To: Arm design team
Subject: Kick-off, box picking arm for trailer unloading

Our parcel customers still empty trailers by hand, and they can't staff the work. They want a floor-mounted six-axis arm with a suction gripper that takes mixed cartons off the stack and sets them on a conveyor. We plan 400 a year. The build cost aim is €20,000 for arm and gripper, without controller.

Work:
- Cartons up to 13 kg and 300 mm deep, with faces from 250 mm wide and 120 mm high. Rated load at the tool flange is 20 kg, gripper included.
- Reach of at least 1.7 m from the swing axis to the wrist centre.
- At least 150°/s on the three main axes and 350°/s on the wrist axes.
- The arm must face every heading, straight back included, from either direction.
- Repeatability of ±0.5 mm.

Safety: the arm holds its pose when power fails. The three main axes need mechanical stops that catch the loaded arm at full speed (ISO 10218-1).

Surroundings: 0 to 45 °C, with cardboard dust. Cartons fall round the base, so moving motor and encoder wiring must not lie there. The carriage that carries the arm allows 320 kg.

It must fit:
- the carriage's floor plate, with four M16 anchors on a 335 mm square;
- ISO 9409-1-40-4-M6 at the tool flange, so that customers can change tools;
- a 200 V three-phase supply of 2 kW on average;
- the cell's blower, 0.4 bar below atmosphere, through a hose of 35 mm bore;
- the vision team's 24 V depth camera, with a front of 130 × 26 mm. It rides on the gripper and needs its own light.

Controller, blower and vision computer come from other teams. Processes and suppliers are open.

# The design

**1. What one carton asks of the joints**

I allow 5.5 kg for the gripper, which leaves 14.5 kg (142 N) for the carton. The suction face lies 313 mm ahead of the wrist centre, so the middle of a 300 mm carton lies at 463 mm.
- Bend: 142 × 0.463 + 54 × 0.22 = 78 N m. Roll carries the same when the wrist is bent sideways.
- Elbow: about 450 N m outstretched, of which carton and gripper make 273. The rest is an estimate of the arm's own weight.
- Shoulder: about 1,190 N m, estimated the same way.
- Twist: the carton's middle sits 34 mm off the axis, so 142 × 0.034 = 5 N m.

**2. Reach without a counterweight**

Reach is 150 + 760 + √(140² + 995²) = 1,915 mm. A counterweight 0.4 m behind the shoulder would need 1,190 / (9.81 × 0.4) = 303 kg, nearly the whole mass allowance, so the shoulder motor carries the load. The lower arm stands on the right side only. A second one on the left would need another bearing at each joint and block the way by which the shoulder and elbow motors come out.

**3. Main axes: one drive bought twice**

Planetary gearboxes with 3 arcminutes of backlash would give 1.7 mm at full reach, so the main axes get cycloidal reducers. Their own bearings carry the joints.

| Axis | Motor × ratio × efficiency | Needed |
|---|---|---|
| Shoulder | 12.7 × 129 × 0.85 ≈ 1,400 N m | 1,190 |
| Elbow | 6 × 121 × 0.8 = 580 N m | 450 |

Swing lifts nothing and could take a smaller motor. The cost aim decides against that: one motor, reducer and input gear for both axes means 800 like sets a year. Every motor has a spring-applied brake.

**4. Wiring inside the base**

An outside loop would lie where cartons fall. The harness therefore rolls in a ring-shaped trough in the base, on acetal liners, from the floor up to the turret's roof. The two runs are only 169 mm apart. At its tip a free U bends to a radius of about 0.42 × 169 = 71 mm, or 62 on the inside, where four times the 18 mm jacket would be 72. That is too tight: the runs must lie (72 + 9) / 0.42 = 193 mm apart, or the jacket shrink to about 15 mm, before an endurance test sets the change interval.

**5. A stop that still allows a full half turn**

A fixed 24 mm finger and a 20 mm pin at 204 mm radius would meet asin(22/204) = 6° early. The finger therefore slides 29 mm each way on a rod, and the turret reaches 180° from both sides. At 182° the finger meets a steel tube, 25 × 1.5 mm. It folds at about 111 mm² × 260 N/mm² = 29 kN; over 40 mm that takes 1,160 J. The brakes add an estimated 320 J, against about 1,250 J in the loaded arm. The tube is then replaced. ISO 10218-1 has stops tested without the brakes' help, so a stronger tube must take all 1,250 J alone, with the energy of the motor's spinning rotor on top, and rod, pin and bracket must bear its higher force. The pin pushes the finger 30 mm above the rod, which at 29 kN already tips it with 870 N m; the rod must bear that bending too. Shoulder and elbow have pins in urethane sleeves that meet cast lugs. At 175°/s carton and gripper alone bring 440 J to the shoulder's; a sleeve that gives perhaps 2 mm turns that into 220 kN, which breaks the pin. Both joints need buffers with a longer stroke, still to be worked out.

**6. Wrist motors in the forearm head**

Motors behind the elbow would need two nested shafts along the forearm. In the head, bend and twist motors cost the elbow only 1.7 × 9.81 × 0.71 + 1.4 × 9.81 × 0.83 = 23 N m, so they go there, each with a toothed belt.
- Roll and bend use size 25 strain wave gears, rated at 82 N m against 78. Roll's is hollow, so the wrist's wires pass through it.
- Twist goes through a mitre pair to a size 17 unit of 21 N m. Its bearing takes 124 N m of tilt. The load gives about 64 at rest and 109 with 0.7 g added, so the controller keeps heavy cartons under 0.7 g.
- The wrist body runs in two thin bearings between fork cheeks 84 mm apart. Their seats in aluminium are 0.03 to 0.04 mm under size and stay tight to about 55 °C. In 45 °C air that leaves 10 K for the wrist's own heat, so the fit must be worked out anew for its running temperature.

**7. Two suction faces, because cartons differ**

One tall face would leak on a 120 mm carton, so there are two, each 198 × 102 mm, with camera and lamp between them. Each has eight 40 mm cells: 8 × 1,545 mm² × 0.04 N/mm² = 490 N. Both together hold 490 N in friction at a coefficient of 0.5, against 142 × 1.7 = 241 N with 0.7 g added. Under peel the foam stays pressed all over up to 2 × 490 N × 73 mm = 72 N m; the carton brings 241 × 0.15 = 36. Each cell breathes through a 2 mm nozzle, which limits the leak of an uncovered face.

**8. The hose outside the arm**

The hose is too thick for the hollow joints. It runs up the lower arm and slides through three guides on a rail above the forearm. With it on, the controller limits roll, bend, and roll plus twist to 90° each way, and bend away from the hose to 30°.

**9. Processes for 400 a year**

- Base in cast iron; turret, lower arm and elbow housing in ductile iron. All are cored sand castings, because they are hollow for wiring and gears.
- Forearm, wrist body and wrist covers are sand cast in A356, since weight there loads every joint behind. A die at perhaps €60,000 would put €150 on each of the first 400 forearms, and the forearm's undercut hollow needs a sand core anyway.
- Flat plates are laser-cut, then drilled, tapped or milled where a cut edge won't do. Shafts, spacers and pulleys are turned.

**Making: what the shop must hold**

1. Leave about 3 mm of stock on the main machined faces of the large castings.
2. Cut both reducer seats of the lower arm in one set-up, so that the shoulder and elbow axes stay parallel.
3. Harden and grind the two wrist spacers on which lip seals run.
4. Mask the earth seat and the bearing seats before painting.

**Assembly and service**

1. Screw the swing reducer to the turret, then the base to that reducer.
2. Fit the shoulder reducer, the lower arm, the swing and shoulder motors, and then the elbow housing with its reducer and motor.
3. Build and tension the roll drive on the bench, with the wrist's harness through it. Screw it on, then add roll shaft and forearm.
4. Build the wrist body, set it in the fork, set its end play with a shim and tension both belts.
5. Glue the sealing ring on the elbow housing's top, fit the hose rail with its deck, draw in the arm's harness and close its split glands and clips.
6. Fit swing stop, connector box, covers, gripper and hose; grease and calibrate.

In service, the harness clip and tie are reached through the connector box and a hatch in the base. Changing the roll belt means taking off the forearm.

**Check against the brief**

- 13 kg cartons: met, 128 × 0.463 + 12 = 71 N m at bend and roll against 82.
- 20 kg at the flange, with 14.5 kg of carton: not shown yet; bend and roll then have less than 5% in hand, as the wrist's own weight adds a little to the 78 N m. The gripper must be weighed and the drives' losses measured first.
- Faces from 250 × 120 mm: partly missed. On cartons lower than about 300 mm only one face is fully covered. It may peel, so from the side it takes 3.6 kg at most. Heavier low cartons must be taken from above, which needs headroom.
- Reach 1.7 m: met, 1,915 mm.
- Speeds: met, 175°/s at the slowest main axis against 150, and 400°/s at the slowest wrist axis against 350. The bend motor then runs at 5,940 of its 6,000 rpm.
- Every heading from both sides: met by the joint, ±180°; whether the hose's loop on the floor follows that far is to be tested.
- Repeatability ±0.5 mm: to be tested.
- Holding on power failure: six brakes are fitted; to be tested under full load.
- Mechanical stops: missed until changed as in point 5, then to be tested; the folding force is only calculated.
- 0 to 45 °C and dust: to be tested. Gears are sealed. A plain hole in the elbow motor's cover would leave 5 mm open all round, so the cover holds a rubber ring that closes on the motor, and its rim lies on liquid sealant. The hole in the housing's top, where the gripper's supply cable leaves, lies 8 mm below the deck; a second rubber ring closes that gap, and the deck's grommet closes on the cable.
- Moving motor and encoder wiring away from the floor: met at the swing, missed at the shoulder: a sleeved loop does run outside, about 0.3 m up, and needs a guard against falling cartons. Whether that clears the lower arm and the suction hose, which passes close outside the loop, must still be checked. The hose, with the camera's data cable taped to it, does loop beside the base.
- 320 kg: met on paper, with 275 kg budgeted; to be weighed.
- Floor plate, tool flange, blower hose and camera: met, with four 18 mm holes on a 335 mm square, four M6 on a 40 mm circle with a 50 mm spigot, a 35 mm hose tail, and a 131 × 27 mm window with 24 V and a lamp.
- 200 V: met, all six motors are wound for it. 2 kW on average: to be tested over a pick cycle.
- €20,000: not costed; quotes must settle it before release. Shared main drives, sand castings and laser-cut plates serve it.

The model that follows doesn't have the changed stops of the three main axes, the gentler harness bend or the guard yet. All must be in it before release. Do heavy cartons under 300 mm high ever stand close below the trailer's roof? That is still open; if so, the gripper must also carry them from below.

design.py (build123d, millimetres) builds the pieces and their assembly, and ends with product, the parts list, where each made piece names the folder of its shop programs. Its other words: bodies: what moves as one, the first standing still; joins: how the copies of a body hold; joints: a tree, each at 0 in the pose drawn; stops: copies that meet at the end of a range; couples: gears, screws, belts and cables; cables: drawn only; order: each copy with the way it comes from, and how far; show: about six seconds of the product at work; stands: false if it is held, hung or bolted down; mounted: what a wall, door or bench holds; yearly: how many are made in a year; spec: the ratings, loads, sizes and flows of such a product; drives: what moves each axis; tools: tool points with their payload; harnesses: wires and cables with their ends, holds and runs, cut to length; tolerances: datums, sizes and fits that matter, by piece. Part 1 of 5:

FILE: design.py
"""Six-axis box picking arm with a suction gripper."""

import functools
import math
from bisect import bisect
from itertools import accumulate
from typing import NamedTuple

from build123d import *


# ---------------------------------------------------------------- axes
# Every link has X forward, Y to the robot's left and Z up, with the lower arm upright and the forearm level.
SHOULDER_X, SHOULDER_Z = 150, 505
LOWER_ARM = 760
ELBOW_RISE = 140
FOREARM = 995
WRIST = 105

SWING_RANGE, SHOULDER_RANGE, ELBOW_RANGE = (-180, 180), (-110, 155), (-75, 165)
OVERRUN = 2  # degrees from the end of a main axis' range to its mechanical stop

SWING, SHOULDER, ELBOW, ROLL, BEND, TWIST = 24, -90, -67, -48, -22, 45

BASE = Rot(0, 0, 90)
TURRET = BASE * Rot(0, 0, SWING)
ARM = TURRET * Pos(SHOULDER_X, 0, SHOULDER_Z) * Rot(0, SHOULDER, 0)
HOUSING = ARM * Pos(0, 0, LOWER_ARM) * Rot(0, -ELBOW, 0)
FORE = HOUSING * Pos(0, 0, ELBOW_RISE) * Rot(ROLL, 0, 0)
HAND = FORE * Pos(FOREARM, 0, 0) * Rot(0, -BEND, 0)
TOOL = HAND * Pos(WRIST, 0, 0) * Rot(TWIST, 0, 0)

# ---------------------------------------------------------------- features that many pieces share
DRAFT = 1.5
PITCH = {3: 0.5, 4: 0.7, 5: 0.8, 6: 1, 8: 1.25, 10: 1.5, 12: 1.75, 16: 2}
CLEAR = {3: 3.4, 4: 4.5, 5: 5.5, 6: 6.6, 8: 9, 10: 11, 12: 13.5, 16: 18}
HEAD = {3: 5.5, 4: 7, 5: 8.5, 6: 10, 8: 13, 10: 16, 12: 18, 16: 24}  # ISO 4762
KEY_AF = {3: 2.5, 4: 3, 5: 4, 6: 5, 8: 6, 10: 8, 12: 10, 16: 14}
ON_FACE = (Align.CENTER, Align.CENTER, Align.MIN)
WAYS = {"+X": (1, 0, 0), "-X": (-1, 0, 0), "+Y": (0, 1, 0), "-Y": (0, -1, 0), "+Z": (0, 0, 1), "-Z": (0, 0, -1)}


def face_at(way, x=0, y=0, z=0):
    """A work plane through a point that looks along an axis; its own x is X, or Y where it looks along X."""
    return Plane((x, y, z), x_dir=(0, 1, 0) if way[1] == "X" else (1, 0, 0), z_dir=WAYS[way])


def polar(r, angle):
    return r * math.cos(math.radians(angle)), r * math.sin(math.radians(angle))


def radial(plane, angle, r, z=0):
    """A work plane that looks away from another's normal; its own y runs along that normal."""
    return Plane(plane.location * Rot(0, 0, angle) * face_at("+X", r, 0, z).location)


def circle_of(d, count, start=0):
    return [polar(d / 2, start + 360 * k / count) for k in range(count)]


def corners(w, h, x=0, y=0):
    return [(x + i * w / 2, y + j * h / 2) for i, j in ((1, 1), (-1, 1), (-1, -1), (1, -1))]


def rounded_box(x0, x1, y0, y1, r):
    """The corner circles of a rounded rectangle."""
    return [(x1 - r, y1 - r, r), (x0 + r, y1 - r, r), (x0 + r, y0 + r, r), (x1 - r, y0 + r, r)]


def grown(circles, by):
    return [(x, y, r + by) for x, y, r in circles]


def tangents(circles):
    """For circles (x, y, r) in anticlockwise order: the angles at which a band round them meets and leaves each."""
    leave = [math.degrees(math.atan2(b[1] - a[1], b[0] - a[0]) - math.acos((a[2] - b[2]) / math.dist(a[:2], b[:2]))) for a, b in zip(circles, circles[1:] + circles[:1])]
    return [(leave[k - 1], leave[k - 1] + (leave[k] - leave[k - 1]) % 360) for k in range(len(circles))]


def band(circles, plane=Plane.XY):
    """The sketch inside a band laid round circles."""
    arcs = [[Vector(x, y) + Vector(*polar(r, t)) for t in (a, (a + b) / 2, b)] for (x, y, r), (a, b) in zip(circles, tangents(circles))]
    with BuildSketch(plane) as sketch:
        with BuildLine():
            for arc, after in zip(arcs, arcs[1:] + arcs[:1]):
                ThreePointArc(*arc)
                Line(arc[2], after[0])
        make_face()
    return sketch.sketch


def pad(circles, plane, height, draft=0, edge=0, mode=Mode.ADD):
    """Extrudes a band from a plane, with draft and a rounded far edge."""
    with BuildPart(mode=Mode.PRIVATE) as block:
        extrude(band(circles, plane), amount=height, dir=plane.z_dir, taper=draft)
        if edge:
            fillet(block.faces().sort_by(Axis(plane.origin, plane.z_dir))[-1].edges(), edge)
    add(block.part, mode=mode)


def turned(profile, plane=Plane.XY, mode=Mode.ADD):
    """Revolves a closed profile of (diameter, height) or (diameter, height, fillet) about the plane's normal."""
    with BuildSketch(Plane(plane.origin, x_dir=plane.x_dir, z_dir=-plane.y_dir), mode=Mode.PRIVATE) as half:
        with BuildLine():
            Polyline(*[(p[0] / 2, p[1]) for p in profile], close=True)
        make_face()
        for d, z, r in (p for p in profile if len(p) > 2):
            fillet(half.vertices().sort_by_distance((d / 2, z, 0))[0], r)
    revolve(half.sketch, axis=Axis(plane.origin, plane.z_dir), mode=mode)


def blend(builder, radius):
    """Fillets the seam that the last solid made with the rest."""
    fillet(builder.edges(Select.NEW), radius)


# ---------------------------------------------------------------- sculpted bodies
def section(x, y0, y1, z0, z1, above, below):
    """The outline across X at x. Fullness above and below the parting at z = 0: 2 an ellipse, 6 nearly square. Both halves lean in by the draft."""
    y, half, edges = (y0 + y1) / 2, (y1 - y0) / 2, []
    for high, n in ((z1, above), (z0, below)):
        lean = min(math.tan(math.radians(DRAFT)) * abs(high), 0.6 * half)
        turns = [k * math.pi / 400 for k in range(401)]
        rise = [abs(math.sin(t)) ** (2 / n) if 0 < k < 400 else 0 for k, t in enumerate(turns)]
        fine = [Vector(x, y + (half - lean * r) * math.copysign(abs(math.cos(t)) ** (2 / n), math.cos(t)), high * r) for t, r in zip(turns, rise)]
        run = [0, *accumulate((b - a).length for a, b in zip(fine, fine[1:]))]
        spots = [(bisect(run, s := run[-1] * k / 12) - 1, s) for k in range(1, 12)]
        points = [fine[0], *(fine[i] + (fine[i + 1] - fine[i]) * ((s - run[i]) / (run[i + 1] - run[i])) for i, s in spots), fine[-1]]
        ways = [Vector(0, -lean, way * high).normalized() * (run[-1] / 12) for way in (1, -1)]
        edges.append(Edge.make_spline(points, ways, parameters=list(range(13)), scale=False))
    return Wire(edges)


def even(rows, count):
    """Rows at even steps, on curves that pass through the given ones and never overshoot them."""
    steps = [math.hypot(b[0] - a[0], max(abs(v - u) for u, v in zip(a[1:5], b[1:5]))) for a, b in zip(rows, rows[1:])]
    rates = [[(v - u) / h for u, v in zip(a, b)] for a, b, h in zip(rows, rows[1:], steps)]
    slopes = [rates[0], *([2 * p * q / (p + q) if p * q > 0 else 0 for p, q in zip(a, b)] for a, b in zip(rates, rates[1:])), rates[-1]]
    out = []
    for i in range(count):
        s, k = i * sum(steps) / (count - 1), 0
        while k < len(steps) - 1 and s > steps[k]:
            s, k = s - steps[k], k + 1
        t, h = s / steps[k], steps[k]
        out.append([(1 + 2 * t) * (1 - t) ** 2 * a + t * (1 - t) ** 2 * h * p + t * t * (3 - 2 * t) * b + t * t * (t - 1) * h * q for a, b, p, q in zip(rows[k], rows[k + 1], slopes[k], slopes[k + 1])])
    return out


def body(rows, at=Plane.XY, count=30):
    """A smooth solid along X through rows (x, y0, y1, z0, z1, fullness above, fullness below)."""
    return Solid.make_loft([at * section(*row) for row in even(rows, count)])


# ---------------------------------------------------------------- machined features
STOCK = 3  # left on a casting wherever it is machined
LEAD = 0.5  # lead-in chamfer
JIG_POINT = 118  # of the drills at the drill press
PRESS, LIGHT_PRESS = 0.02, 0.01  # interference of a key, and of a miniature bearing's ring
SLIDE = 0.02  # off a g6 journal, which slides into its bearing by hand
RACEWAY = 0.8  # deep, in the thin ball bearings


def shrunk(d):
    """The seat of a C3 bearing in aluminium: warmed to 100 C it takes the ring without force, and it stays tight up to 55 C."""
    return d - round(0.0004 * d, 2)


class Holes(NamedTuple):
    """Like holes that go down from a plane. kind: "drill", "tap" or "ream"; sunk: diameter and height of a counterbore above the plane."""
    plane: Plane
    points: list
    d: float
    depth: float
    kind: str = "drill"
    blind: bool = False
    sunk: tuple = None
    fine: float = None
    point: float = 140  # of the drill

    @property
    def pitch(self):
        return self.fine or PITCH[self.d]

    @property
    def pilot(self):
        """Diameter and depth of the drilled hole."""
        if self.kind == "tap":
            return self.d - self.pitch, self.depth + 3 * self.pitch * self.blind
        return (round((self.d - 0.15) / 0.05) * 0.05, self.depth + self.blind) if self.kind == "ream" else (self.d, self.depth)


class Bore(NamedTuple):
    """A stepped bore down from a plane: steps of (diameter, depth), with a lead-in as third number on those that fit."""
    plane: Plane
    steps: list


class Flat(NamedTuple):
    """A face or pocket floor: all that stands on the plane inside a band of circles is cut away, up to a height."""
    plane: Plane
    circles: list
    height: float = STOCK + 1


def tapped(plane, points, d, depth, blind=True, **more):
    return Holes(plane, points, d, depth, "tap", blind, **more)


def cleared(plane, points, d, depth, sunk=0):
    return Holes(plane, points, CLEAR[d], depth, sunk=(math.ceil(HEAD[d] * 1.09), sunk) if sunk else None)


def washered(plane, points, d, depth, sunk):
    return Holes(plane, points, CLEAR[d], depth, sunk=(HARD_WASHERS[d][1] + 2, sunk))


ZERO_SPAN = 60  # between the two pins of the gauge that finds the zero of a main axis


def zero_hole(plane, d=6, depth=8, blind=True):
    return Holes(plane, [(0, 0)], d, depth, "ream", blind, point=JIG_POINT)


def hole_profile(holes):
    d, deep = holes.pilot
    top = [(0, holes.sunk[1]), holes.sunk, (holes.sunk[0], 0), (holes.d, 0)] if holes.sunk else [(0, 0.1), (holes.d, 0.1)]
    if not holes.blind:
        return [*top, (holes.d, -holes.depth - 0.1), (0, -holes.depth - 0.1)]
    foot = [(holes.d, -holes.depth), (d, -holes.depth), (d, -deep)] if holes.kind == "tap" else [(holes.d, -deep)]
    return [*top, *foot, (0, -deep - d / 2 / math.tan(math.radians(holes.point / 2)))]


def bore_profile(bore):
    profile, top = [(0, 0)], 0
    for d, depth, *lead in bore.steps:
        profile += [(d + 2 * lead[0], top), (d, top - lead[0])] if lead else [(d, top)]
        profile.append((d, top := -depth))
    return [*profile, (0, top)]


def machine(*features):
    """Cuts faces, bores and holes into the part being built."""
    for feature in features:
        if isinstance(feature, Flat):
            pad(feature.circles, feature.plane, feature.height, mode=Mode.SUBTRACT)
        elif isinstance(feature, Bore):
            turned(bore_profile(feature), feature.plane, Mode.SUBTRACT)
        else:
            with BuildPart(mode=Mode.PRIVATE) as hole:
                turned(hole_profile(feature))
            with Locations(*[feature.plane.location * Pos(*point) for point in feature.points]):
                add(hole.part, mode=Mode.SUBTRACT)


def sleeve(bore, outer, z0, z1):
    """The profile of a plain ring, or of a disc if the bore is 0."""
    return [(bore, z0), (outer, z0), (outer, z1), (bore, z1)]


def broken(profile, size=LEAD):
    """Chamfers the corners of a profile that are marked with "c"."""
    out = []
    for before, (d, z, *mark), after in zip(profile[-1:] + profile, profile, profile[1:] + profile[:1]):
        if mark == ["c"]:
            for u, v, *_ in (before, after):
                reach = size / math.hypot((u - d) / 2, v - z)
                out.append((d + (u - d) * reach, z + (v - z) * reach))
        else:
            out.append((d, z, *mark))
    return out


def lathe_part(profile, *features):
    with BuildPart() as part:
        turned(profile)
        machine(*features)
    return part.part


def plate_part(circles, thickness, *features):
    with BuildPart() as part:
        pad(circles, Plane.XY, thickness)
        machine(*features)
    return part.part


def profile_part(outline, thickness, *features):
    with BuildPart() as part:
        with BuildSketch():
            Polygon(*outline, align=None)
        extrude(amount=thickness)
        machine(*features)
    return part.part


def window(circles, thickness):
    return Flat(Plane.XY, circles, thickness)


BACKLASH = 0.04  # off each tooth
PRESSURE_ANGLE = math.radians(20)


def half_tooth(module, teeth, r):
    """Half the angle, in degrees, that an involute tooth fills at radius r."""
    base = module * teeth / 2 * math.cos(PRESSURE_ANGLE)
    roll = math.acos(min(base / r, 1))
    return math.degrees((math.pi / 2 - BACKLASH / module) / teeth + math.tan(PRESSURE_ANGLE) - PRESSURE_ANGLE - math.tan(roll) + roll)


def spur(module, teeth, plane, turn=0):
    """The sketch of a spur gear, with a tooth on its x axis."""
    pitch = module * teeth / 2
    root, tip = pitch - 1.25 * module, pitch + module
    foot = max(pitch * math.cos(PRESSURE_ANGLE), pitch - 0.8 * module)
    flank = [(r, half_tooth(module, teeth, r)) for r in (foot, (2 * foot + tip) / 3, tip)]
    with BuildSketch(plane) as sketch:
        edges = []
        for k in range(teeth):
            a, b = turn + 360 * k / teeth, turn + 360 * (k + 1) / teeth
            neck = (root + 0.3 * module, half_tooth(module, teeth, root + 0.3 * module))
            edges += [Edge.make_three_point_arc(*[polar(r, a + side * t) for r, t in flank]) for side in (-1, 1)]
            edges.append(Edge.make_three_point_arc(*[polar(tip, a + side * flank[2][1]) for side in (-1, 0, 1)]))
            edges += [Edge.make_line(polar(foot, mid + side * flank[0][1]), polar(neck[0], mid + side * neck[1])) for mid, side in ((a, 1), (b, -1))]
            edges.append(Edge.make_three_point_arc(polar(neck[0], a + neck[1]), polar(root, (a + b) / 2), polar(neck[0], b - neck[1])))
        add(Face(Wire(edges)))
    return sketch.sketch


class Key(NamedTuple):
    """DIN 6885 A: shaft, width and height, length, depth in the shaft, depth in the hub."""
    shaft: float
    width: float
    length: float
    sunk: float
    hub: float


LARGE_KEY, ELBOW_KEY, ROLL_KEY, BEND_KEY = Key(22, 6, 22, 3.5, 2.8), Key(14, 5, 16, 3, 2.3), Key(14, 5, 14, 3, 2.3), Key(14, 5, 10, 3, 2.3)
BEND_SHAFT_KEY, SMALL_KEY = Key(8, 3, 10, 1.8, 1.4), Key(8, 2, 10, 1.2, 1)


def key_floor(key, z):
    return Plane((key.shaft / 2 - key.sunk, 0, z), x_dir=(0, 0, 1), z_dir=(1, 0, 0))


def keyseat(key, z):
    """Fit P9: the key is driven in."""
    with BuildSketch(key_floor(key, z), mode=Mode.PRIVATE) as slot:
        SlotOverall(key.length, key.width - PRESS)
    extrude(slot.sketch, amount=key.width, mode=Mode.SUBTRACT)


def keyway(key, z0, z1):
    with Locations((0, 0, z0)):
        Box(key.shaft / 2 + key.hub, key.width, z1 - z0, align=(Align.MIN, Align.CENTER, Align.MIN), mode=Mode.SUBTRACT)


def hexagon(across, z0, z1, mode=Mode.ADD):
    with BuildSketch(Plane.XY.offset(z0), mode=Mode.PRIVATE) as flats:
        RegularPolygon(across / 2, 6, major_radius=False)
    extrude(flats.sketch, amount=z1 - z0, mode=mode)


# ---------------------------------------------------------------- standard parts
PLUG_THREAD, PLUG_LENGTH, PLUG_SEAT = 10, 8, 16  # DIN 908 M10 x 1
GLAND_THREAD, GLAND_NECK, GLAND_HEIGHT = 25, 10, 24  # M25 x 1.5
BUNDLE, ARM_BUNDLE, WRIST_BUNDLE, TOOL_CABLE, HOSE, FEED_HOSE = 18, 16, 9, 5, 30, 40
MOTOR_LEAD, ENCODER_LEAD, HOSE_GUIDE = 8, 4, 38
CLIP_WALL, CLIP_TAB = 2.5, 2
SEAL_WIDTH = 7
CORD = 2  # of the O-rings
SEAL_WASHERS = {4: (7, 1), 6: (10, 1)}  # bonded seals: outside, thickness
HARD_WASHERS = {10: (10.5, 18, 1.6), 12: (13, 20, 2)}  # ISO 7092, 300 HV: bore, outside, thickness
TOOTHED_WASHER = (6.4, 11, 0.7)  # DIN 6798 A, pressed flat
SMALL_PLUG = 6
STOP_PIN, STOP_PIN_SUNK, STOP_SLEEVE = (20, 50), 22, (32, 26)  # a hardened pin in a urethane sleeve: diameters and lengths
EYE_THREAD, EYE_SEAT = (12, 21), 30  # for eyebolts DIN 580 M12, which are taken out once the robot stands


def make_cap_screw(d, length):
    with BuildPart() as screw:
        turned(broken([(0, -length), (d, -length, "c"), (d, 0), (HEAD[d], 0), (HEAD[d], d, "c"), (0, d)], min(0.1 * d, 0.6)))
        hexagon(KEY_AF[d], 0.45 * d, d, Mode.SUBTRACT)
    return screw.part


def make_countersunk_screw():
    with BuildPart() as screw:
        turned(broken([(0, -8), (3, -8, "c"), (3, -1.86), (6.72, 0), (0, 0)], 0.35))
        hexagon(2, -1.2, 0, Mode.SUBTRACT)
    return screw.part


def make_washer_screw():
    with BuildPart() as screw:
        add(make_cap_screw(3, 6).moved(Pos(0, 0, 1)))
        turned(sleeve(0, 12, 0, 1))
    return screw.part


def make_seal_washer(d):
    outer, thickness = SEAL_WASHERS[d]
    return lathe_part(sleeve(d + 0.5, outer, 0, thickness))


def make_washer(bore, outer, thickness):
    return lathe_part(sleeve(bore, outer, 0, thickness))


def make_toothed_washer():
    bore, outer, thickness = TOOTHED_WASHER
    with BuildPart() as washer:
        turned(sleeve(bore, outer, 0, thickness))
        with PolarLocations(outer / 2, 12):
            Box(2.4, 0.6, thickness, align=ON_FACE, mode=Mode.SUBTRACT)
    return washer.part


def make_socket_plug(d, length):
    with BuildPart() as plug:
        turned(broken([(0, -length), (d, -length, "c"), (d, 0, "c"), (0, 0)]))
        hexagon(d / 2, -length / 2, 0, Mode.SUBTRACT)
    return plug.part


def stop_seat(plane, sunk=STOP_PIN_SUNK):
    """Reamed under size, so that blows don't loosen the pin."""
    return [Bore(plane.offset(STOCK + 1), [(40, STOCK + 1)]), Holes(plane, [(0, 0)], STOP_PIN[0] - 0.03, sunk, "ream", True, point=JIG_POINT)]


def stop_ear(angle, way, r0, r1, length, plane, height, draft=0):
    """The cast lug that a stop sleeve meets, at an angle from upright about Y."""
    near = STOP_SLEEVE[0] / 2 - (height - STOP_SLEEVE[1]) * math.tan(math.radians(draft))
    pad(rounded_box(*sorted((way * near, way * (near + length))), r0, r1, 8), plane.rotated((0, angle, 0)), height, draft, 2)


def make_dowel(d, length):
    return lathe_part(broken([(0, 0), (d, 0, "c"), (d, length, "c"), (0, length)], 0.1 * d))


def make_key(key):
    with BuildPart() as part:
        with BuildSketch():
            SlotOverall(key.length, key.width)
        extrude(amount=key.width)
    return part.part


def make_grease_plug():
    with BuildPart() as plug:
        turned(broken([(0, -PLUG_LENGTH), (PLUG_THREAD, -PLUG_LENGTH, "c"), (PLUG_THREAD, 0), (14, 0), (14, 3, "c"), (0, 3)]))
        hexagon(5, -2, 3, Mode.SUBTRACT)
    return plug.part


def make_o_ring(bore):
    with BuildPart() as ring:
        Torus((bore + CORD) / 2, CORD / 2)
    return ring.part


def o_ring_groove(bore, z, way):
    turned(sleeve(bore - 0.7, bore + 2 * CORD + 0.7, z, z + way * 0.8 * CORD), mode=Mode.SUBTRACT)


def make_lip_seal(shaft, outer, width=SEAL_WIDTH):
    """DIN 3760 A, with its back on z = 0."""
    return lathe_part([(outer - 1, 0), (outer, 0.6), (outer, width - 0.6), (outer - 1, width), (outer - 4, width), (outer - 4, 2), (shaft + 5, 2),
                       (shaft + 5, width - 0.5), (shaft + 3, width - 0.5), (shaft, width - 1.8), (shaft, width - 2.4), (shaft + 3, 2), (shaft + 3, 0)])


def make_slim_seal(shaft, outer, width):
    """With its back on z = 0."""
    return lathe_part([(outer, 0), (outer, width - 0.3), (outer - 0.4, width), (outer - 1.4, width), (outer - 1.4, 0.9), (shaft + 1.8, 0.9), (shaft + 1, width - 0.4), (shaft, width - 0.6), (shaft, width - 1), (shaft + 1, 0)])


def raceway(d, width, depth):
    """Where the row of balls reaches into the inner ring"""
    return [(d, 0.3 * width), (d - 2 * depth, width / 2), (d, 0.7 * width)] if depth else []


def make_inner_ring(bore, outer, width, groove=0):
    land = bore + 0.32 * (outer - bore)
    return lathe_part([(bore, 0), (land, 0), *raceway(land, width, groove), (land, width), (bore, width)])


def make_outer_ring(bore, outer, width, groove=0):
    """With its balls and seals."""
    inner, lip = bore + 0.32 * (outer - bore) + 0.1, outer - 0.3 * (outer - bore)
    return lathe_part([(inner, 0.3), (lip, 0.3), (lip, 0), (outer, 0), (outer, width), (lip, width), (lip, width - 0.3), (inner, width - 0.3), *raceway(inner, width, groove)[::-1]])


def clip_screw(d):
    return 6 if d > 12 else 4


def clip_eye(d):
    """Where a P-clip holds its cable, from its screw hole; the cable lies along Y."""
    return Pos(-(d / 2 + CLIP_WALL + HEAD[clip_screw(d)] / 2 + 1.5), 0, d / 2 + CLIP_WALL)


def make_clip(d):
    eye, screw = clip_eye(d).position, clip_screw(d)
    width = 2.5 * screw
    with BuildPart() as clip:
        pad(rounded_box(eye.X - 1, width / 2, -width / 2 + 1, width / 2 - 1, 2), Plane.XY, CLIP_TAB)
        turned(sleeve(d, d + 2 * CLIP_WALL - 0.2, -width / 2, width / 2), face_at("+Y", *eye))
        Hole(CLEAR[screw] / 2)
    return clip.part


STANDOFF_AF, STANDOFF_STUD = {3: 5.5, 6: 10}, {3: 3, 6: 10}


def make_standoff(d, length):
    with BuildPart() as post:
        hexagon(STANDOFF_AF[d], 0, length)
        turned(sleeve(0, d, -STANDOFF_STUD[d], 0))
        turned(sleeve(0, d, length - 2 * d, length), mode=Mode.SUBTRACT)
    return post.part


def make_cable_gland():
    with BuildPart() as gland:
        turned([(0, -GLAND_NECK), (GLAND_THREAD, -GLAND_NECK), (GLAND_THREAD, 1), (31, 1), (31, GLAND_HEIGHT, 2), (0, GLAND_HEIGHT)])
        hexagon(32, 0, 6)
        turned([(0, -GLAND_NECK), (BUNDLE + 1, -GLAND_NECK), (BUNDLE + 1, 4), (ARM_BUNDLE, 4), (ARM_BUNDLE, GLAND_HEIGHT), (0, GLAND_HEIGHT)], mode=Mode.SUBTRACT)
    return gland.part


def make_port_cap():
    with BuildPart() as cap:
        turned([(0, -GLAND_NECK), (GLAND_THREAD, -GLAND_NECK), (GLAND_THREAD, 0), (31, 0), (31, 10, 2), (0, 10)])
        hexagon(10, 4, 10, Mode.SUBTRACT)
    return cap.part


COUPLING_THREAD, COUPLING_NECK, COUPLING_LENGTH, LOCK_NUT_T = 16, 10, 50, 3  # M16 x 1.5


def make_tool_coupling():
    with BuildPart() as coupling:  # an M12 panel socket and the lead's plug in it, as one piece
        turned([(0, -COUPLING_NECK), (COUPLING_THREAD, -COUPLING_NECK), (COUPLING_THREAD, 2), (12, 2), (12, 8), (15, 8), (15, 20), (13, 20), (13, 36), (8, COUPLING_LENGTH), (0, COUPLING_LENGTH)])
        hexagon(19, 0, 4)
    return coupling.part


def make_lock_nut():
    with BuildPart() as nut:
        hexagon(19, 0, LOCK_NUT_T)
        Hole(COUPLING_THREAD / 2)
    return nut.part


def make_grommet(cable, hole, wall):
    return lathe_part([(cable, -2), (hole, -2), (hole + 1.6, -0.5), (hole + 1.6, 0), (hole, 0), (hole, wall), (hole + 4, wall), (hole + 4, wall + 2), (cable, wall + 2)])


# ---------------------------------------------------------------- servomotors, with the flange face on z = 0 and the shaft pointing down
class Motor(NamedTuple):
    square: float
    flange: float
    pilot: tuple  # diameter, height
    circle: float
    screw: int
    ends: tuple  # of stator, brake and encoder
    cap: float
    key: Key
    shoulder: float
    shaft_end: float
    end_thread: tuple  # size, depth
    sockets: tuple  # power and encoder: height along the motor, reach from its axis, width

    @property
    def holes(self):
        return circle_of(self.circle, 4, 45)

    @property
    def key_z(self):
        return -(self.shoulder + self.shaft_end) / 2


LARGE_MOTOR = Motor(130, 12, (110, 5), 145, 8, (108, 146, 182), 94, LARGE_KEY, 5.5, 36, (6, 18), ((50, 76, 22), (164, 58, 16)))
ELBOW_MOTOR = Motor(110, 12, (95, 3), 130, 8, (78, 113, 146), 82, ELBOW_KEY, 3.5, 27, (4, 14), ((45, 64, 18), (86, 62, 14)))
SMALL_MOTOR = Motor(60, 6, (50, 3), 70, 4, (52, 72, 96), 58, SMALL_KEY, 3.5, 15.2, (3, 7), ((62, 37, 13), (80, 37, 13)))
BEND_MOTOR = SMALL_MOTOR._replace(ends=(70, 90, 114), key=BEND_KEY, sockets=((80, 37, 13), (98, 37, 13)))
ROLL_MOTOR = SMALL_MOTOR._replace(flange=7, ends=(100, 124, 148), key=ROLL_KEY, shaft_end=18.7, sockets=((112, 37, 13), (132, 37, 13)))


def motor_can(motor, z0, z1):
    with BuildSketch(Plane.XY.offset(z0), mode=Mode.PRIVATE) as can:
        RegularPolygon(motor.square / 2, 8, major_radius=False, rotation=22.5)
        fillet(can.vertices(), motor.square / 12)
    extrude(can.sketch, amount=z1 - z0)


def motor_sockets(motor, z0, z1):
    for z, reach, width in motor.sockets:
        if z0 < z < z1:
            pad(rounded_box(-width / 2, width / 2, -width / 2, width / 2, 3), face_at("+X", motor.cap / 2 - 2, 0, z), reach - motor.cap / 2 + 2)


def make_motor_stator(motor):
    half, end, journal = motor.square / 2, motor.ends[0], motor.key.shaft + 3
    with BuildPart() as stator:
        pad(rounded_box(-half, half, -half, half, motor.screw + 1), Plane.XY, motor.flange)
        motor_can(motor, motor.flange, end)
        turned(broken([(0, 0), (motor.pilot[0], 0), (motor.pilot[0], -motor.pilot[1], "c"), (0, -motor.pilot[1])]))
        motor_sockets(motor, 0, end)
        Hole(journal / 2 + 0.03)
        turned(sleeve(0, half + 1, motor.flange, end - motor.flange), mode=Mode.SUBTRACT)
        machine(cleared(Plane.XY.offset(motor.flange), motor.holes, motor.screw, motor.flange))
    return stator.part


def make_motor_brake(motor):
    z0, z1, _ = motor.ends
    with BuildPart() as brake:
        motor_can(motor, z0, z1)
        chamfer(brake.edges().group_by(Axis.Z)[0] + brake.edges().group_by(Axis.Z)[-1], 1)
        motor_sockets(motor, z0, z1)
        turned(sleeve(0, motor.key.shaft + 4, z0, z1), mode=Mode.SUBTRACT)
        turned(sleeve(0, 0.7 * motor.square + 2, z0, z0 + 6), mode=Mode.SUBTRACT)
    return brake.part


def make_motor_encoder(motor):
    _, z0, z1 = motor.ends
    with BuildPart() as encoder:
        turned([(motor.cap - 8, z0), (motor.cap, z0), (motor.cap - 2, z1, 5), (0, z1), (0, z1 - 8), (motor.cap - 8, z1 - 8)])
        motor_sockets(motor, z0, z1)
    return encoder.part


def make_motor_rotor(motor):
    """Shaft, magnets, brake disc and code disc."""
    (stator, brake, _), journal, core, disc = motor.ends, motor.key.shaft + 3, motor.square / 2, 0.7 * motor.square
    with BuildPart() as rotor:
        turned(broken([(0, -motor.shaft_end), (motor.key.shaft, -motor.shaft_end, "c"), (motor.key.shaft, -motor.shoulder), (journal, -motor.shoulder), (journal, brake + 10), (0, brake + 10)], 0.3))
        turned(sleeve(0, core, motor.flange + 0.1, stator - motor.flange - 0.1))
        turned(sleeve(0, disc, stator + 1, stator + 5))
        turned(sleeve(0, 0.6 * motor.cap, brake + 10, brake + 12))
        turned(sleeve(0, motor.end_thread[0], -motor.shaft_end, motor.end_thread[1] - motor.shaft_end), mode=Mode.SUBTRACT)
        keyseat(motor.key, motor.key_z)
    return rotor.part


# ---------------------------------------------------------------- cycloidal reducers, measured down from their motor's flange
PINS = 40
CRANKS = (0, 120, 240)


class Reducer(NamedTuple):
    motor: Motor
    wall: float  # of the casting between motor and reducer
    back: float
    body: float
    pilot: float
    flange: float
    circle: float
    screws: tuple  # of the case: size, count
    seat: float
    flange_end: float
    output: float
    output_d: float
    pads: tuple  # one of the three groups of carrier threads: (radius, angle)
    thread: tuple  # size, depth
    pin_circle: float
    pin: float
    throw: float
    discs: tuple  # where the first begins, thickness
    module: float
    teeth: tuple  # input gear, crank gear
    width: float  # of the crank gears
    hub: float  # of the input gear
    seal: float
    dowel: tuple  # of the carrier: diameter, length

    @property
    def ratio(self):
        return 1 + PINS * self.teeth[1] / self.teeth[0]

    @property
    def crank_r(self):
        return self.module * sum(self.teeth) / 2

    @property
    def cavity(self):
        return self.pilot - 2 * STOCK

    def carrier_holes(self, clock=0):
        return [polar(r, crank + 60 + angle + clock) for crank in CRANKS for r, angle in self.pads]

    def dowel_hole(self, plane, clock=0):
        return Holes(plane, [polar(self.pads[0][0], 60 + clock)], self.dowel[0], self.dowel[1] / 2, "ream", True)

    def case_holes(self):
        return circle_of(self.circle, self.screws[1], 180 / self.screws[1])

    def disc_span(self, k):
        top = -self.discs[0] - k * (self.discs[1] + 0.1)
        return top - self.discs[1], top


LARGE = Reducer(LARGE_MOTOR, 16, 35, 226, 240, 282, 262, (12, 12), 66, 88, 112, 204, ((84, -12), (84, 12), (62, 0)), (12, 24), 206, 7, 1.5, (49, 15), 1.25, (20, 64), 10, 35, 52, (10, 24))
SMALL = Reducer(ELBOW_MOTOR, 16, 22, 138, 150, 183, 168, (8, 16), 56, 74, 92, 130, ((53, -15), (53, 15), (34, 0)), (10, 20), 126, 4.5, 0.9, (43, 11), 0.8, (18, 54), 8, 25, 40, (8, 20))
PILOT_LENGTH, PILOT_PLAY, CARRIER_RECESS, GEAR_FLOOR = 10, 0.1, 5, 3


def make_reducer_case(unit):
    top, end, low, high = -unit.back, -unit.output + 8, unit.disc_span(1)[0], unit.disc_span(0)[1]
    race = unit.output_d + 0.1
    with BuildPart() as case:
        turned(broken([(race, top), (unit.body, top, "c"), (unit.body, PILOT_LENGTH - unit.seat), (unit.pilot - PILOT_PLAY, PILOT_LENGTH - unit.seat, "c"), (unit.pilot - PILOT_PLAY, -unit.seat),
                       (unit.flange, -unit.seat, "c"), (unit.flange, -unit.flange_end, "c"), (unit.pilot - 4, -unit.flange_end), (unit.pilot - 4, end, "c"), (race, end),
                       (race, low), (unit.pin_circle, low), (unit.pin_circle, high), (race, high)], 1))
        with Locations((0, 0, low)):
            with PolarLocations(unit.pin_circle / 2, PINS):
                Cylinder(unit.pin / 2, high - low, align=ON_FACE)
        o_ring_groove(unit.pilot + 2, -unit.seat, -1)
        machine(cleared(Plane.XY.offset(-unit.seat), unit.case_holes(), unit.screws[0], unit.flange_end - unit.seat))
    return case.part


def pillars(unit):
    """Radius of the circle that the carrier's three pillars stand on, and their own."""
    return 0.32 * unit.output_d, 0.09 * unit.output_d


def make_reducer_carrier(unit):
    low, high, (ring, pillar) = unit.disc_span(1)[0] - 0.1, unit.disc_span(0)[1] + 0.1, pillars(unit)
    with BuildPart() as carrier:
        turned(broken([(unit.hub + 3, -unit.output), (unit.output_d - PILOT_PLAY, -unit.output, "c"), (unit.output_d - PILOT_PLAY, 7 - unit.output), (unit.output_d, 7.5 - unit.output),
                       (unit.output_d, low), (unit.hub + 3, low)]))
        with Locations((0, 0, low)):
            with PolarLocations(ring, 3, 60):
                Cylinder(pillar, high - low, align=ON_FACE)
        turned(sleeve(unit.hub + 3, unit.output_d, high, -unit.back))
        with Locations((0, 0, -unit.output)):
            with PolarLocations(unit.crank_r, 3):
                Cylinder(unit.module * (unit.teeth[1] / 2 + 1) + 0.8, unit.width + 4, align=ON_FACE, mode=Mode.SUBTRACT)
                Cylinder(unit.crank_r / 4 + 0.03, unit.output, align=ON_FACE, mode=Mode.SUBTRACT)
            with Locations(*unit.carrier_holes()):
                Cylinder(unit.thread[0] / 2, unit.thread[1], align=ON_FACE, mode=Mode.SUBTRACT)
            with Locations(*unit.dowel_hole(Plane.XY).points):
                Cylinder(unit.dowel[0] / 2 + 0.01, unit.dowel[1] / 2 + 1, align=ON_FACE, mode=Mode.SUBTRACT)
        o_ring_groove(unit.output_d - 9, -unit.output, 1)
    return carrier.part


def make_reducer_crank(unit):
    with BuildPart() as crank:
        extrude(spur(unit.module, unit.teeth[1], Plane.XY.offset(2 - unit.output), 180 / unit.teeth[1]), amount=unit.width, dir=(0, 0, 1))
        turned(sleeve(0, unit.crank_r / 2, 3 - unit.output, -unit.back - 1))
        for k, side in enumerate((1, -1)):
            turned(sleeve(0, 0.7 * unit.crank_r, *unit.disc_span(k)), face_at("+Z", side * unit.throw))
    return crank.part


def make_reducer_disc(unit, k):
    """A disc of 39 lobes, round its own middle."""
    throw, r, (ring, pillar), rim = unit.throw * (1, -1)[k], unit.pin_circle / 2, pillars(unit), []
    for step in range(8 * (PINS - 1)):
        t = 360 * step / (8 * (PINS - 1))
        outward = (Vector(*polar(r, t)) - Vector(*polar(PINS * throw, PINS * t))).normalized()
        rim.append(Vector(*polar(r, t)) - Vector(*polar(throw, PINS * t)) - outward * (unit.pin / 2 + 0.15))
    with BuildPart() as disc:
        with BuildSketch(Plane.XY.offset(unit.disc_span(k)[0])):
            add(Face(Wire([Edge.make_three_point_arc(rim[i - 1], rim[i], rim[i + 1]) for i in range(0, len(rim), 2)])))
            Circle(unit.hub / 2 + 2, mode=Mode.SUBTRACT)
            with PolarLocations(unit.crank_r, 3):
                Circle(0.35 * unit.crank_r + 0.03, mode=Mode.SUBTRACT)
            with PolarLocations(ring, 3, 60):
                Circle(pillar + unit.throw + 0.5, mode=Mode.SUBTRACT)
        extrude(amount=unit.discs[1], dir=(0, 0, 1))
    return disc.part


def keyway_relief(motor):
    """The undercut at the bottom of an input gear's bore, into which the slotting tool runs out and drops its chip."""
    return sleeve(0, math.ceil(motor.key.shaft + 2 * motor.key.hub + 1), -motor.shaft_end - GEAR_FLOOR, -motor.shaft_end)


def input_gear_profile(unit):
    """Hub on the motor's shaft, shank, and the blank of the teeth; a screw runs through the middle."""
    motor, tip, shank = unit.motor, unit.module * (unit.teeth[0] + 2), math.floor(unit.module * (unit.teeth[0] - 2.5))
    end, screw, floor = 1 - unit.output, motor.end_thread[0], -motor.shaft_end - GEAR_FLOOR
    return broken([(motor.key.shaft, -motor.shoulder, "c"), (unit.hub, -motor.shoulder, "c"), (unit.hub, floor - 3), (shank, floor - 9), (shank, end + unit.width + 7),
                   (tip, end + unit.width + 3), (tip, end, "c"), (HEAD[screw] + 1, end), (HEAD[screw] + 1, end + screw + 1), (CLEAR[screw], end + screw + 1),
                   (CLEAR[screw], floor), (motor.key.shaft, floor)])


def make_input_gear(unit):
    end = 1 - unit.output
    with BuildPart() as gear:
        turned(input_gear_profile(unit))
        turned(keyway_relief(unit.motor), mode=Mode.SUBTRACT)
        with BuildSketch(Plane.XY.offset(end)):
            Circle(unit.hub)
            add(spur(unit.module, unit.teeth[0], Plane.XY), mode=Mode.SUBTRACT)
        extrude(amount=unit.width + 7, mode=Mode.SUBTRACT)
        keyway(unit.motor.key, -unit.motor.shaft_end, -unit.motor.shoulder)
    return gear.part


def make_main_input_gear():
    return make_input_gear(LARGE)


def make_elbow_input_gear():
    return make_input_gear(SMALL)


def motor_seat(unit, plane):
    """Pilot, seal bore and threads for a main motor."""
    d, height = unit.motor.pilot
    return [Bore(plane, [(d, height + 1, LEAD), (unit.seal, height + 1 + SEAL_WIDTH, LEAD), (unit.hub + 6, unit.wall + 1)]),
            tapped(plane, unit.motor.holes, unit.motor.screw, unit.motor.screw + 1)]


def case_seat(unit, plane):
    """Pilot and threads for a reducer's case."""
    return [Bore(plane, [(unit.pilot, PILOT_LENGTH + 1, LEAD)]), tapped(plane, unit.case_holes(), unit.screws[0], 1.5 * unit.screws[0] + 2)]


# ---------------------------------------------------------------- base
BASE_SQUARE, ANCHOR_SQUARE, BASE_PLATE, FOOT = 375, 335, 25, 44
DRUM_D, DRUM_TOP = 364, 158
TURRET_RIM, BRIM_Z, BRIM_D = 162, 188, 420
SWING_MOTOR_Z = 272
PEDESTAL_Z = SWING_MOTOR_Z - LARGE.output
PEDESTAL_PLATE = 20
BOX_FRONT, BOX_FACE, BOX_HALF, BOX_TOP = -246, -306, 110, 198
BOX_WINDOWS = [rounded_box(-92, 92, 20, 122, 10), rounded_box(-92, 92, 140, 182, 10)]
BOX_SEAM = 131
BOX_PLANE = Plane((BOX_FACE, 0, 0), x_dir=(0, -1, 0), z_dir=(-1, 0, 0))  # as seen from behind
PLATE_POINTS = [(x, z) for x in (-99, 99) for z in (16, 120)] + [(0, 12)]
LID_POINTS = [(x, z) for x in (-99, 99) for z in (142, 186)]
TROUGH_FLOOR, DUCT_FLOOR, DUCT_TOP = 14, 15, 141
SWING_CLOCK = 75
# The floor clip's screw and the earth screw face the connector box; the hanger's ties and the grease drain are reached through the hatch.
FLOOR_CLIP, EARTH_PAD = radial(Plane.XY, 194, 138, 46), face_at("-X", -262, 80, 34)
HATCH_ANGLE, HATCH_R, HATCH_Z, HATCH_T = 315, 186, 97, 2
HATCH_FACE = Plane(radial(Plane.XY, HATCH_ANGLE, HATCH_R, -STOCK).location * Rot(-DRAFT, 0, 0) * Pos(0, HATCH_Z + STOCK))
HATCH, HATCH_WINDOW, HATCH_POINTS = rounded_box(-74, 74, -44, 44, 6), rounded_box(-58, 58, -38, 38, 10), corners(134, 66)
DRAIN_R, DRAIN = 80, radial(Plane.XY, HATCH_ANGLE, 108, 126)
# The harness rolls on acetal: a ring on the trough's floor, and a band that holds it down and reaches up into the turret. The band's ends are trimmed to spring in under a cast rib
LINER_T, LINER_D, LINER_TOP, LINER_BORE, LINER_RIB_Z = 2, 342, 205, 282, 70
LINER_SEAM, LINER_GAP, LINER_NOTCH, LINER_NOTCH_Z = 235, 2, 6, LINER_RIB_Z - 0.3  # place, gap and notch in degrees
LINER_WINDOWS = [(172, 212, 22, 120), (HATCH_ANGLE - 19, HATCH_ANGLE + 19, 59, 135)]  # at the duct and the hatch: angles, heights
# The swing stop slides on a rod, so that the turret's pin can reach 180 degrees from either side before it is caught
# Past 182 it folds a steel tube at 29 kN over 40 of stroke: 1160 J, and the closed brakes add 320; the arm outstretched with its carton has 1250 at full speed.
STOP_FACE, STOP_T, STOP_FINGER, SWING_STOP_R = face_at("+X", 192, 0, 122), 25, 24, 204
STOP_BLOCK, STOP_BLOCK_LOW, STOP_SHOULDER = (44, 55, 30), -17.5, 16  # long, high, thick; its foot and shoulders from the rod
STOP_ROD, CRUSH_TUBE, STOP_UPRIGHT = 20, (25, 1.5, 60), 24  # the tube: outside, wall, length
CRUSH_FLOOR, CRUSH_SEAT = 2, 3  # each tube sits on an end of the rod, whose screw clamps its floor to the bracket
STOP_PLAY, STOP_TOLERANCE = 0.2, 0.05  # rod and tubes drop in between the bracket's milled faces, which the screws then draw up
STOP_BED, STOP_TOP, STOP_FILLET = -18, 15, 5.5  # the floor of the bracket's notch and the top of its uprights, from the rod
STOP_TRAVEL = round(SWING_STOP_R * math.sin(math.radians(OVERRUN)) + (STOP_FINGER + STOP_PIN[0]) / 2)
STOP_HALF, STOP_SCREWS = STOP_BLOCK[0] / 2 + STOP_TRAVEL + CRUSH_TUBE[2], [(-48, -38), (48, -38)]

BASE_UNDERSIDE = [Flat(face_at("-Z"), rounded_box(-320, 202, -195, 195, 5)),
                  Holes(face_at("-Z"), corners(ANCHOR_SQUARE, ANCHOR_SQUARE), CLEAR[16], FOOT + 2),
                  washered(face_at("-Z", z=PEDESTAL_Z - PEDESTAL_PLATE), LARGE.carrier_holes(-SWING_CLOCK), 12, PEDESTAL_PLATE + 8, sunk=4),
                  Holes(face_at("-Z"), corners(292, 292)[::2], 12, 20, "ream", True)]  # for two dowels in the floor plate
BASE_TOP = [Flat(face_at("+Z", z=PEDESTAL_Z + CARRIER_RECESS), rounded_box(-112, 112, -112, 112, 100)),
            Bore(face_at("+Z", z=PEDESTAL_Z + CARRIER_RECESS), [(LARGE.output_d, CARRIER_RECESS, LEAD)]),
            *[Bore(face_at("+Z", x, y, FOOT + 3), [(33, 3)]) for x, y in corners(ANCHOR_SQUARE, ANCHOR_SQUARE)]]
SWING_DOWEL = LARGE.dowel_hole(face_at("+Z", z=PEDESTAL_Z), SWING_CLOCK)
DRAIN_WELL = Holes(SWING_DOWEL.plane, [polar(DRAIN_R, HATCH_ANGLE)], 10, PEDESTAL_Z - DRAIN.origin.Z + 5, blind=True)
STOP_SEAT = Flat(STOP_FACE, rounded_box(-69, 69, -60, -19, 1), 6)
EARTH_SEAT = tapped(EARTH_PAD, [(0, 0)], 6, 12, sunk=(16, 2))  # spot-faced, and masked from the paint
BASE_SIDES = [tapped(FLOOR_CLIP, [(0, 0)], 6, 12), tapped(HATCH_FACE, HATCH_POINTS, 6, 12), tapped(STOP_FACE, STOP_SCREWS, 16, 30, blind=False),
              Holes(DRAIN, [(0, 0)], 8, 28), tapped(DRAIN, [(0, 0)], PLUG_THREAD, 10, fine=1), zero_hole(radial(Plane.XY, 270, 180, BRIM_Z - ZERO_SPAN), depth=10, blind=False)]
BASE_REAR = [Flat(BOX_PLANE, rounded_box(-115, 115, -8, 203, 3)), tapped(BOX_PLANE, PLATE_POINTS + LID_POINTS, 4, 9)]


@functools.cache
def base_skin():
    floor, half = Plane.XY.offset(-STOCK), BASE_SQUARE / 2
    with BuildPart() as skin:
        turned([(0, -STOCK), (DRUM_D, -STOCK), (DRUM_D - 6, DRUM_TOP, 3), (0, DRUM_TOP)])
        pad(rounded_box(BOX_FRONT - 20, -100, -BOX_HALF + 3, BOX_HALF - 3, 12), floor, DUCT_TOP + STOCK, DRAFT, 8)
        blend(skin, 4)
        pad(rounded_box(BOX_FACE - 30, BOX_FRONT, -BOX_HALF - 3, BOX_HALF + 3, 14), floor, BOX_TOP + STOCK, DRAFT, 6)
        blend(skin, 4)
        pad(rounded_box(150, STOP_FACE.origin.X + 6, -66, 66, 8), floor, STOP_FACE.origin.Z - 22 + STOCK, DRAFT, 3)
        blend(skin, 4)
        for x, y in corners(ANCHOR_SQUARE, ANCHOR_SQUARE):
            pad([(x, y, 19.5), (0.6 * x, 0.6 * y, 58)], floor, FOOT + STOCK + 2, DRAFT, 3)
            blend(skin, 5)
        pad(rounded_box(-half, half, -half, half, 20), floor, BASE_PLATE + STOCK, DRAFT, 3)
        blend(skin, 3)
        pad(rounded_box(140, HATCH_R, -83, 83, 8), floor.rotated((0, 0, HATCH_ANGLE)), DUCT_TOP + STOCK, DRAFT, 3)
        turned([(0, 0), (226, 0), (218, PEDESTAL_Z + CARRIER_RECESS + STOCK), (0, PEDESTAL_Z + CARRIER_RECESS + STOCK)])
        split(bisect_by=BOX_PLANE.offset(STOCK), keep=Keep.BOTTOM)
    return skin.part


@functools.cache
def base_trough():
    """The ring in which the harness rolls, with its duct to the connector box."""
    with BuildPart() as room:
        turned([(250, TROUGH_FLOOR, 4), (DRUM_D - 15, TROUGH_FLOOR, 4), (DRUM_D - 23, DRUM_TOP + 20), (216, DRUM_TOP + 20), (216, 62, 10), (250, 36, 10)])
        pad(rounded_box(-95, 95, DUCT_FLOOR, DUCT_TOP - 8, 8), BOX_PLANE.offset(-165), 151)
        pad(rounded_box(-97, 97, TROUGH_FLOOR, BOX_TOP - 9, 8), BOX_PLANE.offset(-46), 33, 0, 3)
        for opening in BOX_WINDOWS:
            pad(opening, BOX_PLANE.offset(-20), 35)
        pad(HATCH_WINDOW, HATCH_FACE.offset(-35), 40)
        pad(rounded_box(-13, 13, -40, 11, 5), FLOOR_CLIP.offset(-35), 35, 0, 2, Mode.SUBTRACT)
        pad(rounded_box(-13, 25, -13, 25, 5), EARTH_PAD.offset(-22), 24, 0, 2, Mode.SUBTRACT)
        pad(rounded_box(LINER_D / 2 - 5, DRUM_D / 2, -4, 4, 2), Plane.XY.offset(LINER_RIB_Z).rotated((0, 0, LINER_SEAM)), DRUM_TOP - LINER_RIB_Z - 4, mode=Mode.SUBTRACT)
    return room.part


@functools.cache
def base_hollow():
    with BuildPart() as room:
        turned([(0, -10), (232, -10), (230, 32, 10), (197, 58, 10), (197, PEDESTAL_Z - PEDESTAL_PLATE - 2, 3), (0, PEDESTAL_Z - PEDESTAL_PLATE - 2)])
        pad([(*polar(r, -HATCH_ANGLE), 14) for r in (DRAIN_R, 105)], face_at("-Z", z=PEDESTAL_Z - PEDESTAL_PLATE), 27, 3, 4, Mode.SUBTRACT)
    return room.part


def make_base():
    with BuildPart() as base:
        add(base_skin())
        add([base_trough(), base_hollow()], mode=Mode.SUBTRACT)
        machine(*BASE_UNDERSIDE, *BASE_TOP, *BASE_REAR, SWING_DOWEL, DRAIN_WELL, STOP_SEAT, EARTH_SEAT, *BASE_SIDES)
    return base.part


HATCH_HOLES = cleared(Plane.XY.offset(HATCH_T), HATCH_POINTS, 6, HATCH_T)
BRACKET_HALF = [(STOP_HALF + STOP_UPRIGHT - 16, -58), (STOP_HALF + STOP_UPRIGHT, -42), (STOP_HALF + STOP_UPRIGHT, STOP_TOP)]
STOP_BRACKET = [*BRACKET_HALF, *[(-x, y) for x, y in reversed(BRACKET_HALF)]]
STOP_NOTCH = window(rounded_box(-STOP_HALF - STOP_PLAY / 2, STOP_HALF + STOP_PLAY / 2, STOP_BED, STOP_TOP + 2 * STOP_FILLET, STOP_FILLET), STOP_T)
STOP_BRACKET_HOLES = [cleared(Plane.XY.offset(STOP_T), STOP_SCREWS, 16, STOP_T),
                      *[cleared(face_at(way, WAYS[way][0] * (STOP_HALF + STOP_UPRIGHT), 0, STOP_T / 2), [(0, 0)], 10, STOP_UPRIGHT) for way in ("+X", "-X")]]
STOP_BORE = Holes(face_at("+X", STOP_BLOCK[0] / 2), [(0, 0)], STOP_ROD + 0.1, STOP_BLOCK[0], "ream")
STOP_SHOULDERS = [Flat(face_at("+Y", y=STOP_SHOULDER), rounded_box(*sorted((side * STOP_FINGER / 2, side * (STOP_FINGER / 2 + 40))), -22, 22, 1), STOP_BLOCK[1] + STOP_BLOCK_LOW - STOP_SHOULDER) for side in (1, -1)]
STOP_ROD_END = STOP_HALF - CRUSH_FLOOR

STOP_ROD_PROFILE = broken([(0, -STOP_ROD_END), (STOP_ROD, -STOP_ROD_END, "c"), (STOP_ROD, STOP_ROD_END, "c"), (0, STOP_ROD_END)], 1)
STOP_ROD_THREADS = [tapped(face_at(way, z=WAYS[way][2] * STOP_ROD_END), [(0, 0)], 10, 18) for way in ("+Z", "-Z")]
# The pairs of faces that set the rod's play in its bracket
STOP_STACK = {"Stop bracket": [[side * (STOP_HALF + STOP_PLAY / 2), 0.4 * STOP_ROD, STOP_T / 2] for side in (1, -1)],
              "Stop rod": [[0.4 * STOP_ROD, 0, side * STOP_ROD_END] for side in (1, -1)],
              "Crush tube": [[0.4 * STOP_ROD, 0, CRUSH_TUBE[2] - depth] for depth in (0, CRUSH_FLOOR)]}


def make_base_hatch():
    return plate_part(HATCH, HATCH_T, HATCH_HOLES)


def make_stop_bracket():
    return profile_part(STOP_BRACKET, STOP_T, STOP_NOTCH, *STOP_BRACKET_HOLES)


def make_swing_stop():
    with BuildPart() as block:
        with Locations((0, STOP_BLOCK_LOW)):
            Box(*STOP_BLOCK, align=(Align.CENTER, Align.MIN, Align.CENTER))
        machine(*STOP_SHOULDERS, STOP_BORE)
    return block.part


def make_stop_rod():
    return lathe_part(STOP_ROD_PROFILE, *STOP_ROD_THREADS)


def crush_tube_profile():
    outer, wall, length = CRUSH_TUBE
    bore, seat, floor = outer - 2 * wall, STOP_ROD + 0.2, length - CRUSH_FLOOR
    return broken([(bore, 0), (outer, 0), (outer, length, "c"), (CLEAR[10], length), (CLEAR[10], floor), (seat, floor), (seat, floor - CRUSH_SEAT), (bore, floor - CRUSH_SEAT - 1)])


def make_crush_tube():
    return lathe_part(crush_tube_profile())


FLOOR_LINER_D = LINER_D - LINER_T - 0.5
FLOOR_LINER_CUTS = [Holes(Plane.XY.offset(LINER_T), [at], d, LINER_T) for at, d in (((0, 0), LINER_BORE), (polar(LINER_D / 2 - LINER_T, LINER_SEAM), 14))]  # the notch passes the rib


def make_floor_liner():
    return lathe_part(sleeve(0, FLOOR_LINER_D, 0, LINER_T), *FLOOR_LINER_CUTS)


def liner_angle(angle):
    """How far a place on the base lies clockwise from the band's first end."""
    return (LINER_SEAM - LINER_GAP / 2 - angle) % 360


def make_wall_liner():
    with BuildPart() as liner:
        turned(sleeve(LINER_D - 2 * LINER_T, LINER_D, TROUGH_FLOOR + LINER_T, LINER_TOP))
        seam = [(LINER_SEAM - width / 2, LINER_SEAM + width / 2, low, LINER_TOP) for width, low in ((LINER_GAP, 0), (LINER_NOTCH, LINER_NOTCH_Z))]
        for start, end, low, high in seam + LINER_WINDOWS:
            with BuildSketch(Plane.XZ.rotated((0, 0, -liner_angle(start)))):
                Polygon((LINER_BORE / 2, low), (DRUM_D / 2, low), (DRUM_D / 2, high), (LINER_BORE / 2, high), align=None)
            revolve(axis=Axis.Z, revolution_arc=end - start, mode=Mode.SUBTRACT)
    return liner.part


# ---------------------------------------------------------------- turret
TURRET_WALL = 9
TRUNK, TRUNK_TOP = [(128, 58, 44), (-100, 72, 30), (-36, -90, 82), (108, -84, 62)], 352
TAIL = rounded_box(-186, 0, -98, 90, 80)
MOTOR_POCKET = rounded_box(-300, 88, -77, 77, 14)
SHOULDER_MOTOR_Y, CHEEK_D = -52, 286
CHEEK_Y = SHOULDER_MOTOR_Y - LARGE.seat
CHEEK = [(SHOULDER_X, SHOULDER_Z, CHEEK_D / 2 - 2), (-32, 360, 30), (-20, 330, 30), (120, 330, 45)]
SHOULDER_STOP_R = 170
TURRET_GLAND = face_at("-Y", -20, -171, 305)
HANGER_R, HANGER_ANGLE, HANGER_Z, HANGER_SCREWS = 154, 292, 222, [(-42, 0), (-26, 0)]
HANGER_PAD = Plane((*polar(HANGER_R, HANGER_ANGLE), HANGER_Z), x_dir=polar(1, HANGER_ANGLE + 84), z_dir=(0, 0, -1))
ENTRY_FACE, ENTRY_WINDOW, ENTRY_DEPTH = face_at("+Y", -80, -77, 310), rounded_box(-24, 24, -20, 20, 14), 13  # where the leads of the first two motors leave the turret
ENTRY_HOLES = {"swing power": (-9, 8, MOTOR_LEAD), "swing encoder": (-9, -8, ENCODER_LEAD), "shoulder power": (9, -8, MOTOR_LEAD), "shoulder encoder": (9, 8, ENCODER_LEAD)}
SWING_PIN, SWING_PIN_LENGTH, SWING_PIN_SUNK = face_at("-Z", -SWING_STOP_R, 0, 165), 55, 34
EYES = [face_at("+Z", SHOULDER_X, -102, 653), face_at("+Z", -60, -137, 375), face_at("+Z", -100, 85, TRUNK_TOP + 1)]  # three slings, with the arm folded back
CHEEK_CLIP = face_at("+Y", -5, -80, 432)
HOSE_PAD = face_at("+Y", 0, 102, 338)
HOSE_PAD_POINTS, BRACKET_SCREWS = [(100, 0), (-60, 0)], (-6.5, 6.5)

SWING_FACE = face_at("+Z", z=SWING_MOTOR_Z)
SWING_SEAT = face_at("-Z", z=SWING_MOTOR_Z - LARGE.seat)
SHOULDER_FACE = face_at("+Y", SHOULDER_X, SHOULDER_MOTOR_Y, SHOULDER_Z)
SHOULDER_SEAT = face_at("-Y", SHOULDER_X, CHEEK_Y, SHOULDER_Z)


def grease_ports(plane, points, wall, sunk):
    return tapped(plane, points, PLUG_THREAD, wall, blind=False, sunk=(PLUG_SEAT, sunk), fine=1)


def gland_seat(plane, wall):
    return [Bore(plane.offset(STOCK + 1), [(46, STOCK + 1)]), tapped(plane, [(0, 0)], GLAND_THREAD, wall, blind=False, fine=1.5)]


SWING_PORTS = grease_ports(SWING_FACE, [(-92, 44), (-92, -44)], LARGE.wall, 4)
SHOULDER_PORT = grease_ports(SHOULDER_FACE.offset(-21), [(0, -98)], 12, 8)
TURRET_UNDERSIDE = [Bore(SWING_SEAT.offset(STOCK + 1), [(298, STOCK + 1)]), *case_seat(LARGE, SWING_SEAT),
                    *stop_seat(SWING_PIN, SWING_PIN_SUNK), tapped(HANGER_PAD, HANGER_SCREWS, 4, 11)]
EYE_FACES, EYE_THREADS = [Bore(eye.offset(STOCK + 1), [(EYE_SEAT + 6, STOCK + 1)]) for eye in EYES], [tapped(eye, [(0, 0)], *EYE_THREAD) for eye in EYES]
SHOULDER_ZERO_Y = CHEEK_Y + 10
TURRET_ZEROS = [zero_hole(radial(Plane.XY, 270, BRIM_D / 2, BRIM_Z)), zero_hole(face_at("+X", SHOULDER_X + CHEEK_D / 2, SHOULDER_ZERO_Y, SHOULDER_Z))]
TURRET_TOP = [Flat(SWING_FACE, rounded_box(-260, 83, -67, 67, 31.5)), *motor_seat(LARGE, SWING_FACE), SWING_PORTS]
TURRET_RIGHT = [Bore(SHOULDER_SEAT.offset(STOCK + 1), [(CHEEK_D + 2, STOCK + 1)]), *case_seat(LARGE, SHOULDER_SEAT), *gland_seat(TURRET_GLAND, 20)]
TURRET_LEFT = [Flat(SHOULDER_FACE, rounded_box(-76, 76, -76, 76, 12)), *motor_seat(LARGE, SHOULDER_FACE), SHOULDER_PORT,
               Flat(face_at("+Y", 0, BRIM_D / 2 - 4, BRIM_Z), rounded_box(-50, 50, -15, 15, 5), 8),
               *[Flat(HOSE_PAD, rounded_box(x - 24, x + 24, -23, 17, 5)) for x, _ in HOSE_PAD_POINTS],
               tapped(HOSE_PAD, [(x, y) for x, _ in HOSE_PAD_POINTS for y in BRACKET_SCREWS], 6, 10), tapped(CHEEK_CLIP, [(0, 0)], 4, 8)]


@functools.cache
def turret_trunk():
    """Brim, skirt and the walls round the swing motor."""
    brim = Plane.XY.offset(BRIM_Z)
    with BuildPart() as trunk:
        pad(TRUNK, brim, TRUNK_TOP - BRIM_Z, DRAFT, 14)
        pad(TAIL, brim, SWING_MOTOR_Z + 2 - BRIM_Z, 2, 12)
        blend(trunk, 8)
        turned([(0, TURRET_RIM), (BRIM_D - 40, TURRET_RIM, 3), (BRIM_D - 1, BRIM_Z - 6, 4), (BRIM_D, BRIM_Z), (BRIM_D - 1, BRIM_Z + 7, 4), (364, 210, 20), (330, 238, 30), (262, 270, 20), (0, 270)])
        blend(trunk, 7)
    return trunk.part


@functools.cache
def motor_pocket():
    with BuildPart() as pocket:
        pad(grown(MOTOR_POCKET, 2), face_at("-Z", z=TRUNK_TOP + 12), TRUNK_TOP + 10 - SWING_MOTOR_Z, DRAFT, 3)
    return pocket.part


@functools.cache
def turret_skin():
    with BuildPart() as skin:
        pad([(x, -z, r) for x, z, r in reversed(CHEEK)], face_at("+Y", y=CHEEK_Y), CHEEK_CLIP.origin.Y - CHEEK_Y, 0, 8)
        add(turret_trunk())
        blend(skin, 8)
        for x, _ in HOSE_PAD_POINTS:
            pad(rounded_box(x - 15, x + 15, 84, HOSE_PAD.origin.Y + 7, 7), Plane.XY.offset(BRIM_Z), TRUNK_TOP - 1 - BRIM_Z, DRAFT, 2)
        add(motor_pocket(), mode=Mode.SUBTRACT)
        turned([(0, -16), (204, -16, 20), (CHEEK_D, -34, 12), (CHEEK_D, -LARGE.seat - STOCK), (0, -LARGE.seat - STOCK)], SHOULDER_FACE)
        pad(rounded_box(-71, 71, -71, 71, 14), SHOULDER_FACE.offset(-20), 20 + STOCK, 3)
        turned([(0, -14), (48, -14), (42, 2), (0, 2)], TURRET_GLAND)
        turned([(0, STOCK), (37, STOCK), (38, SWING_PIN.origin.Z - BRIM_Z), (36, -48, 6), (0, -48)], SWING_PIN)
        for eye, foot in zip(EYES, (18, 30, 85)):
            turned([(0, -foot), (EYE_SEAT + foot / 20, -foot), (EYE_SEAT, STOCK), (0, STOCK)], eye)
        for end, way, length in zip(SHOULDER_RANGE, (-1, 1), (32, 56)):
            stop_ear(end + way * OVERRUN, way, SHOULDER_STOP_R - 22, SHOULDER_STOP_R + 18, length, SHOULDER_SEAT.offset(-30), 62)
    return skin.part
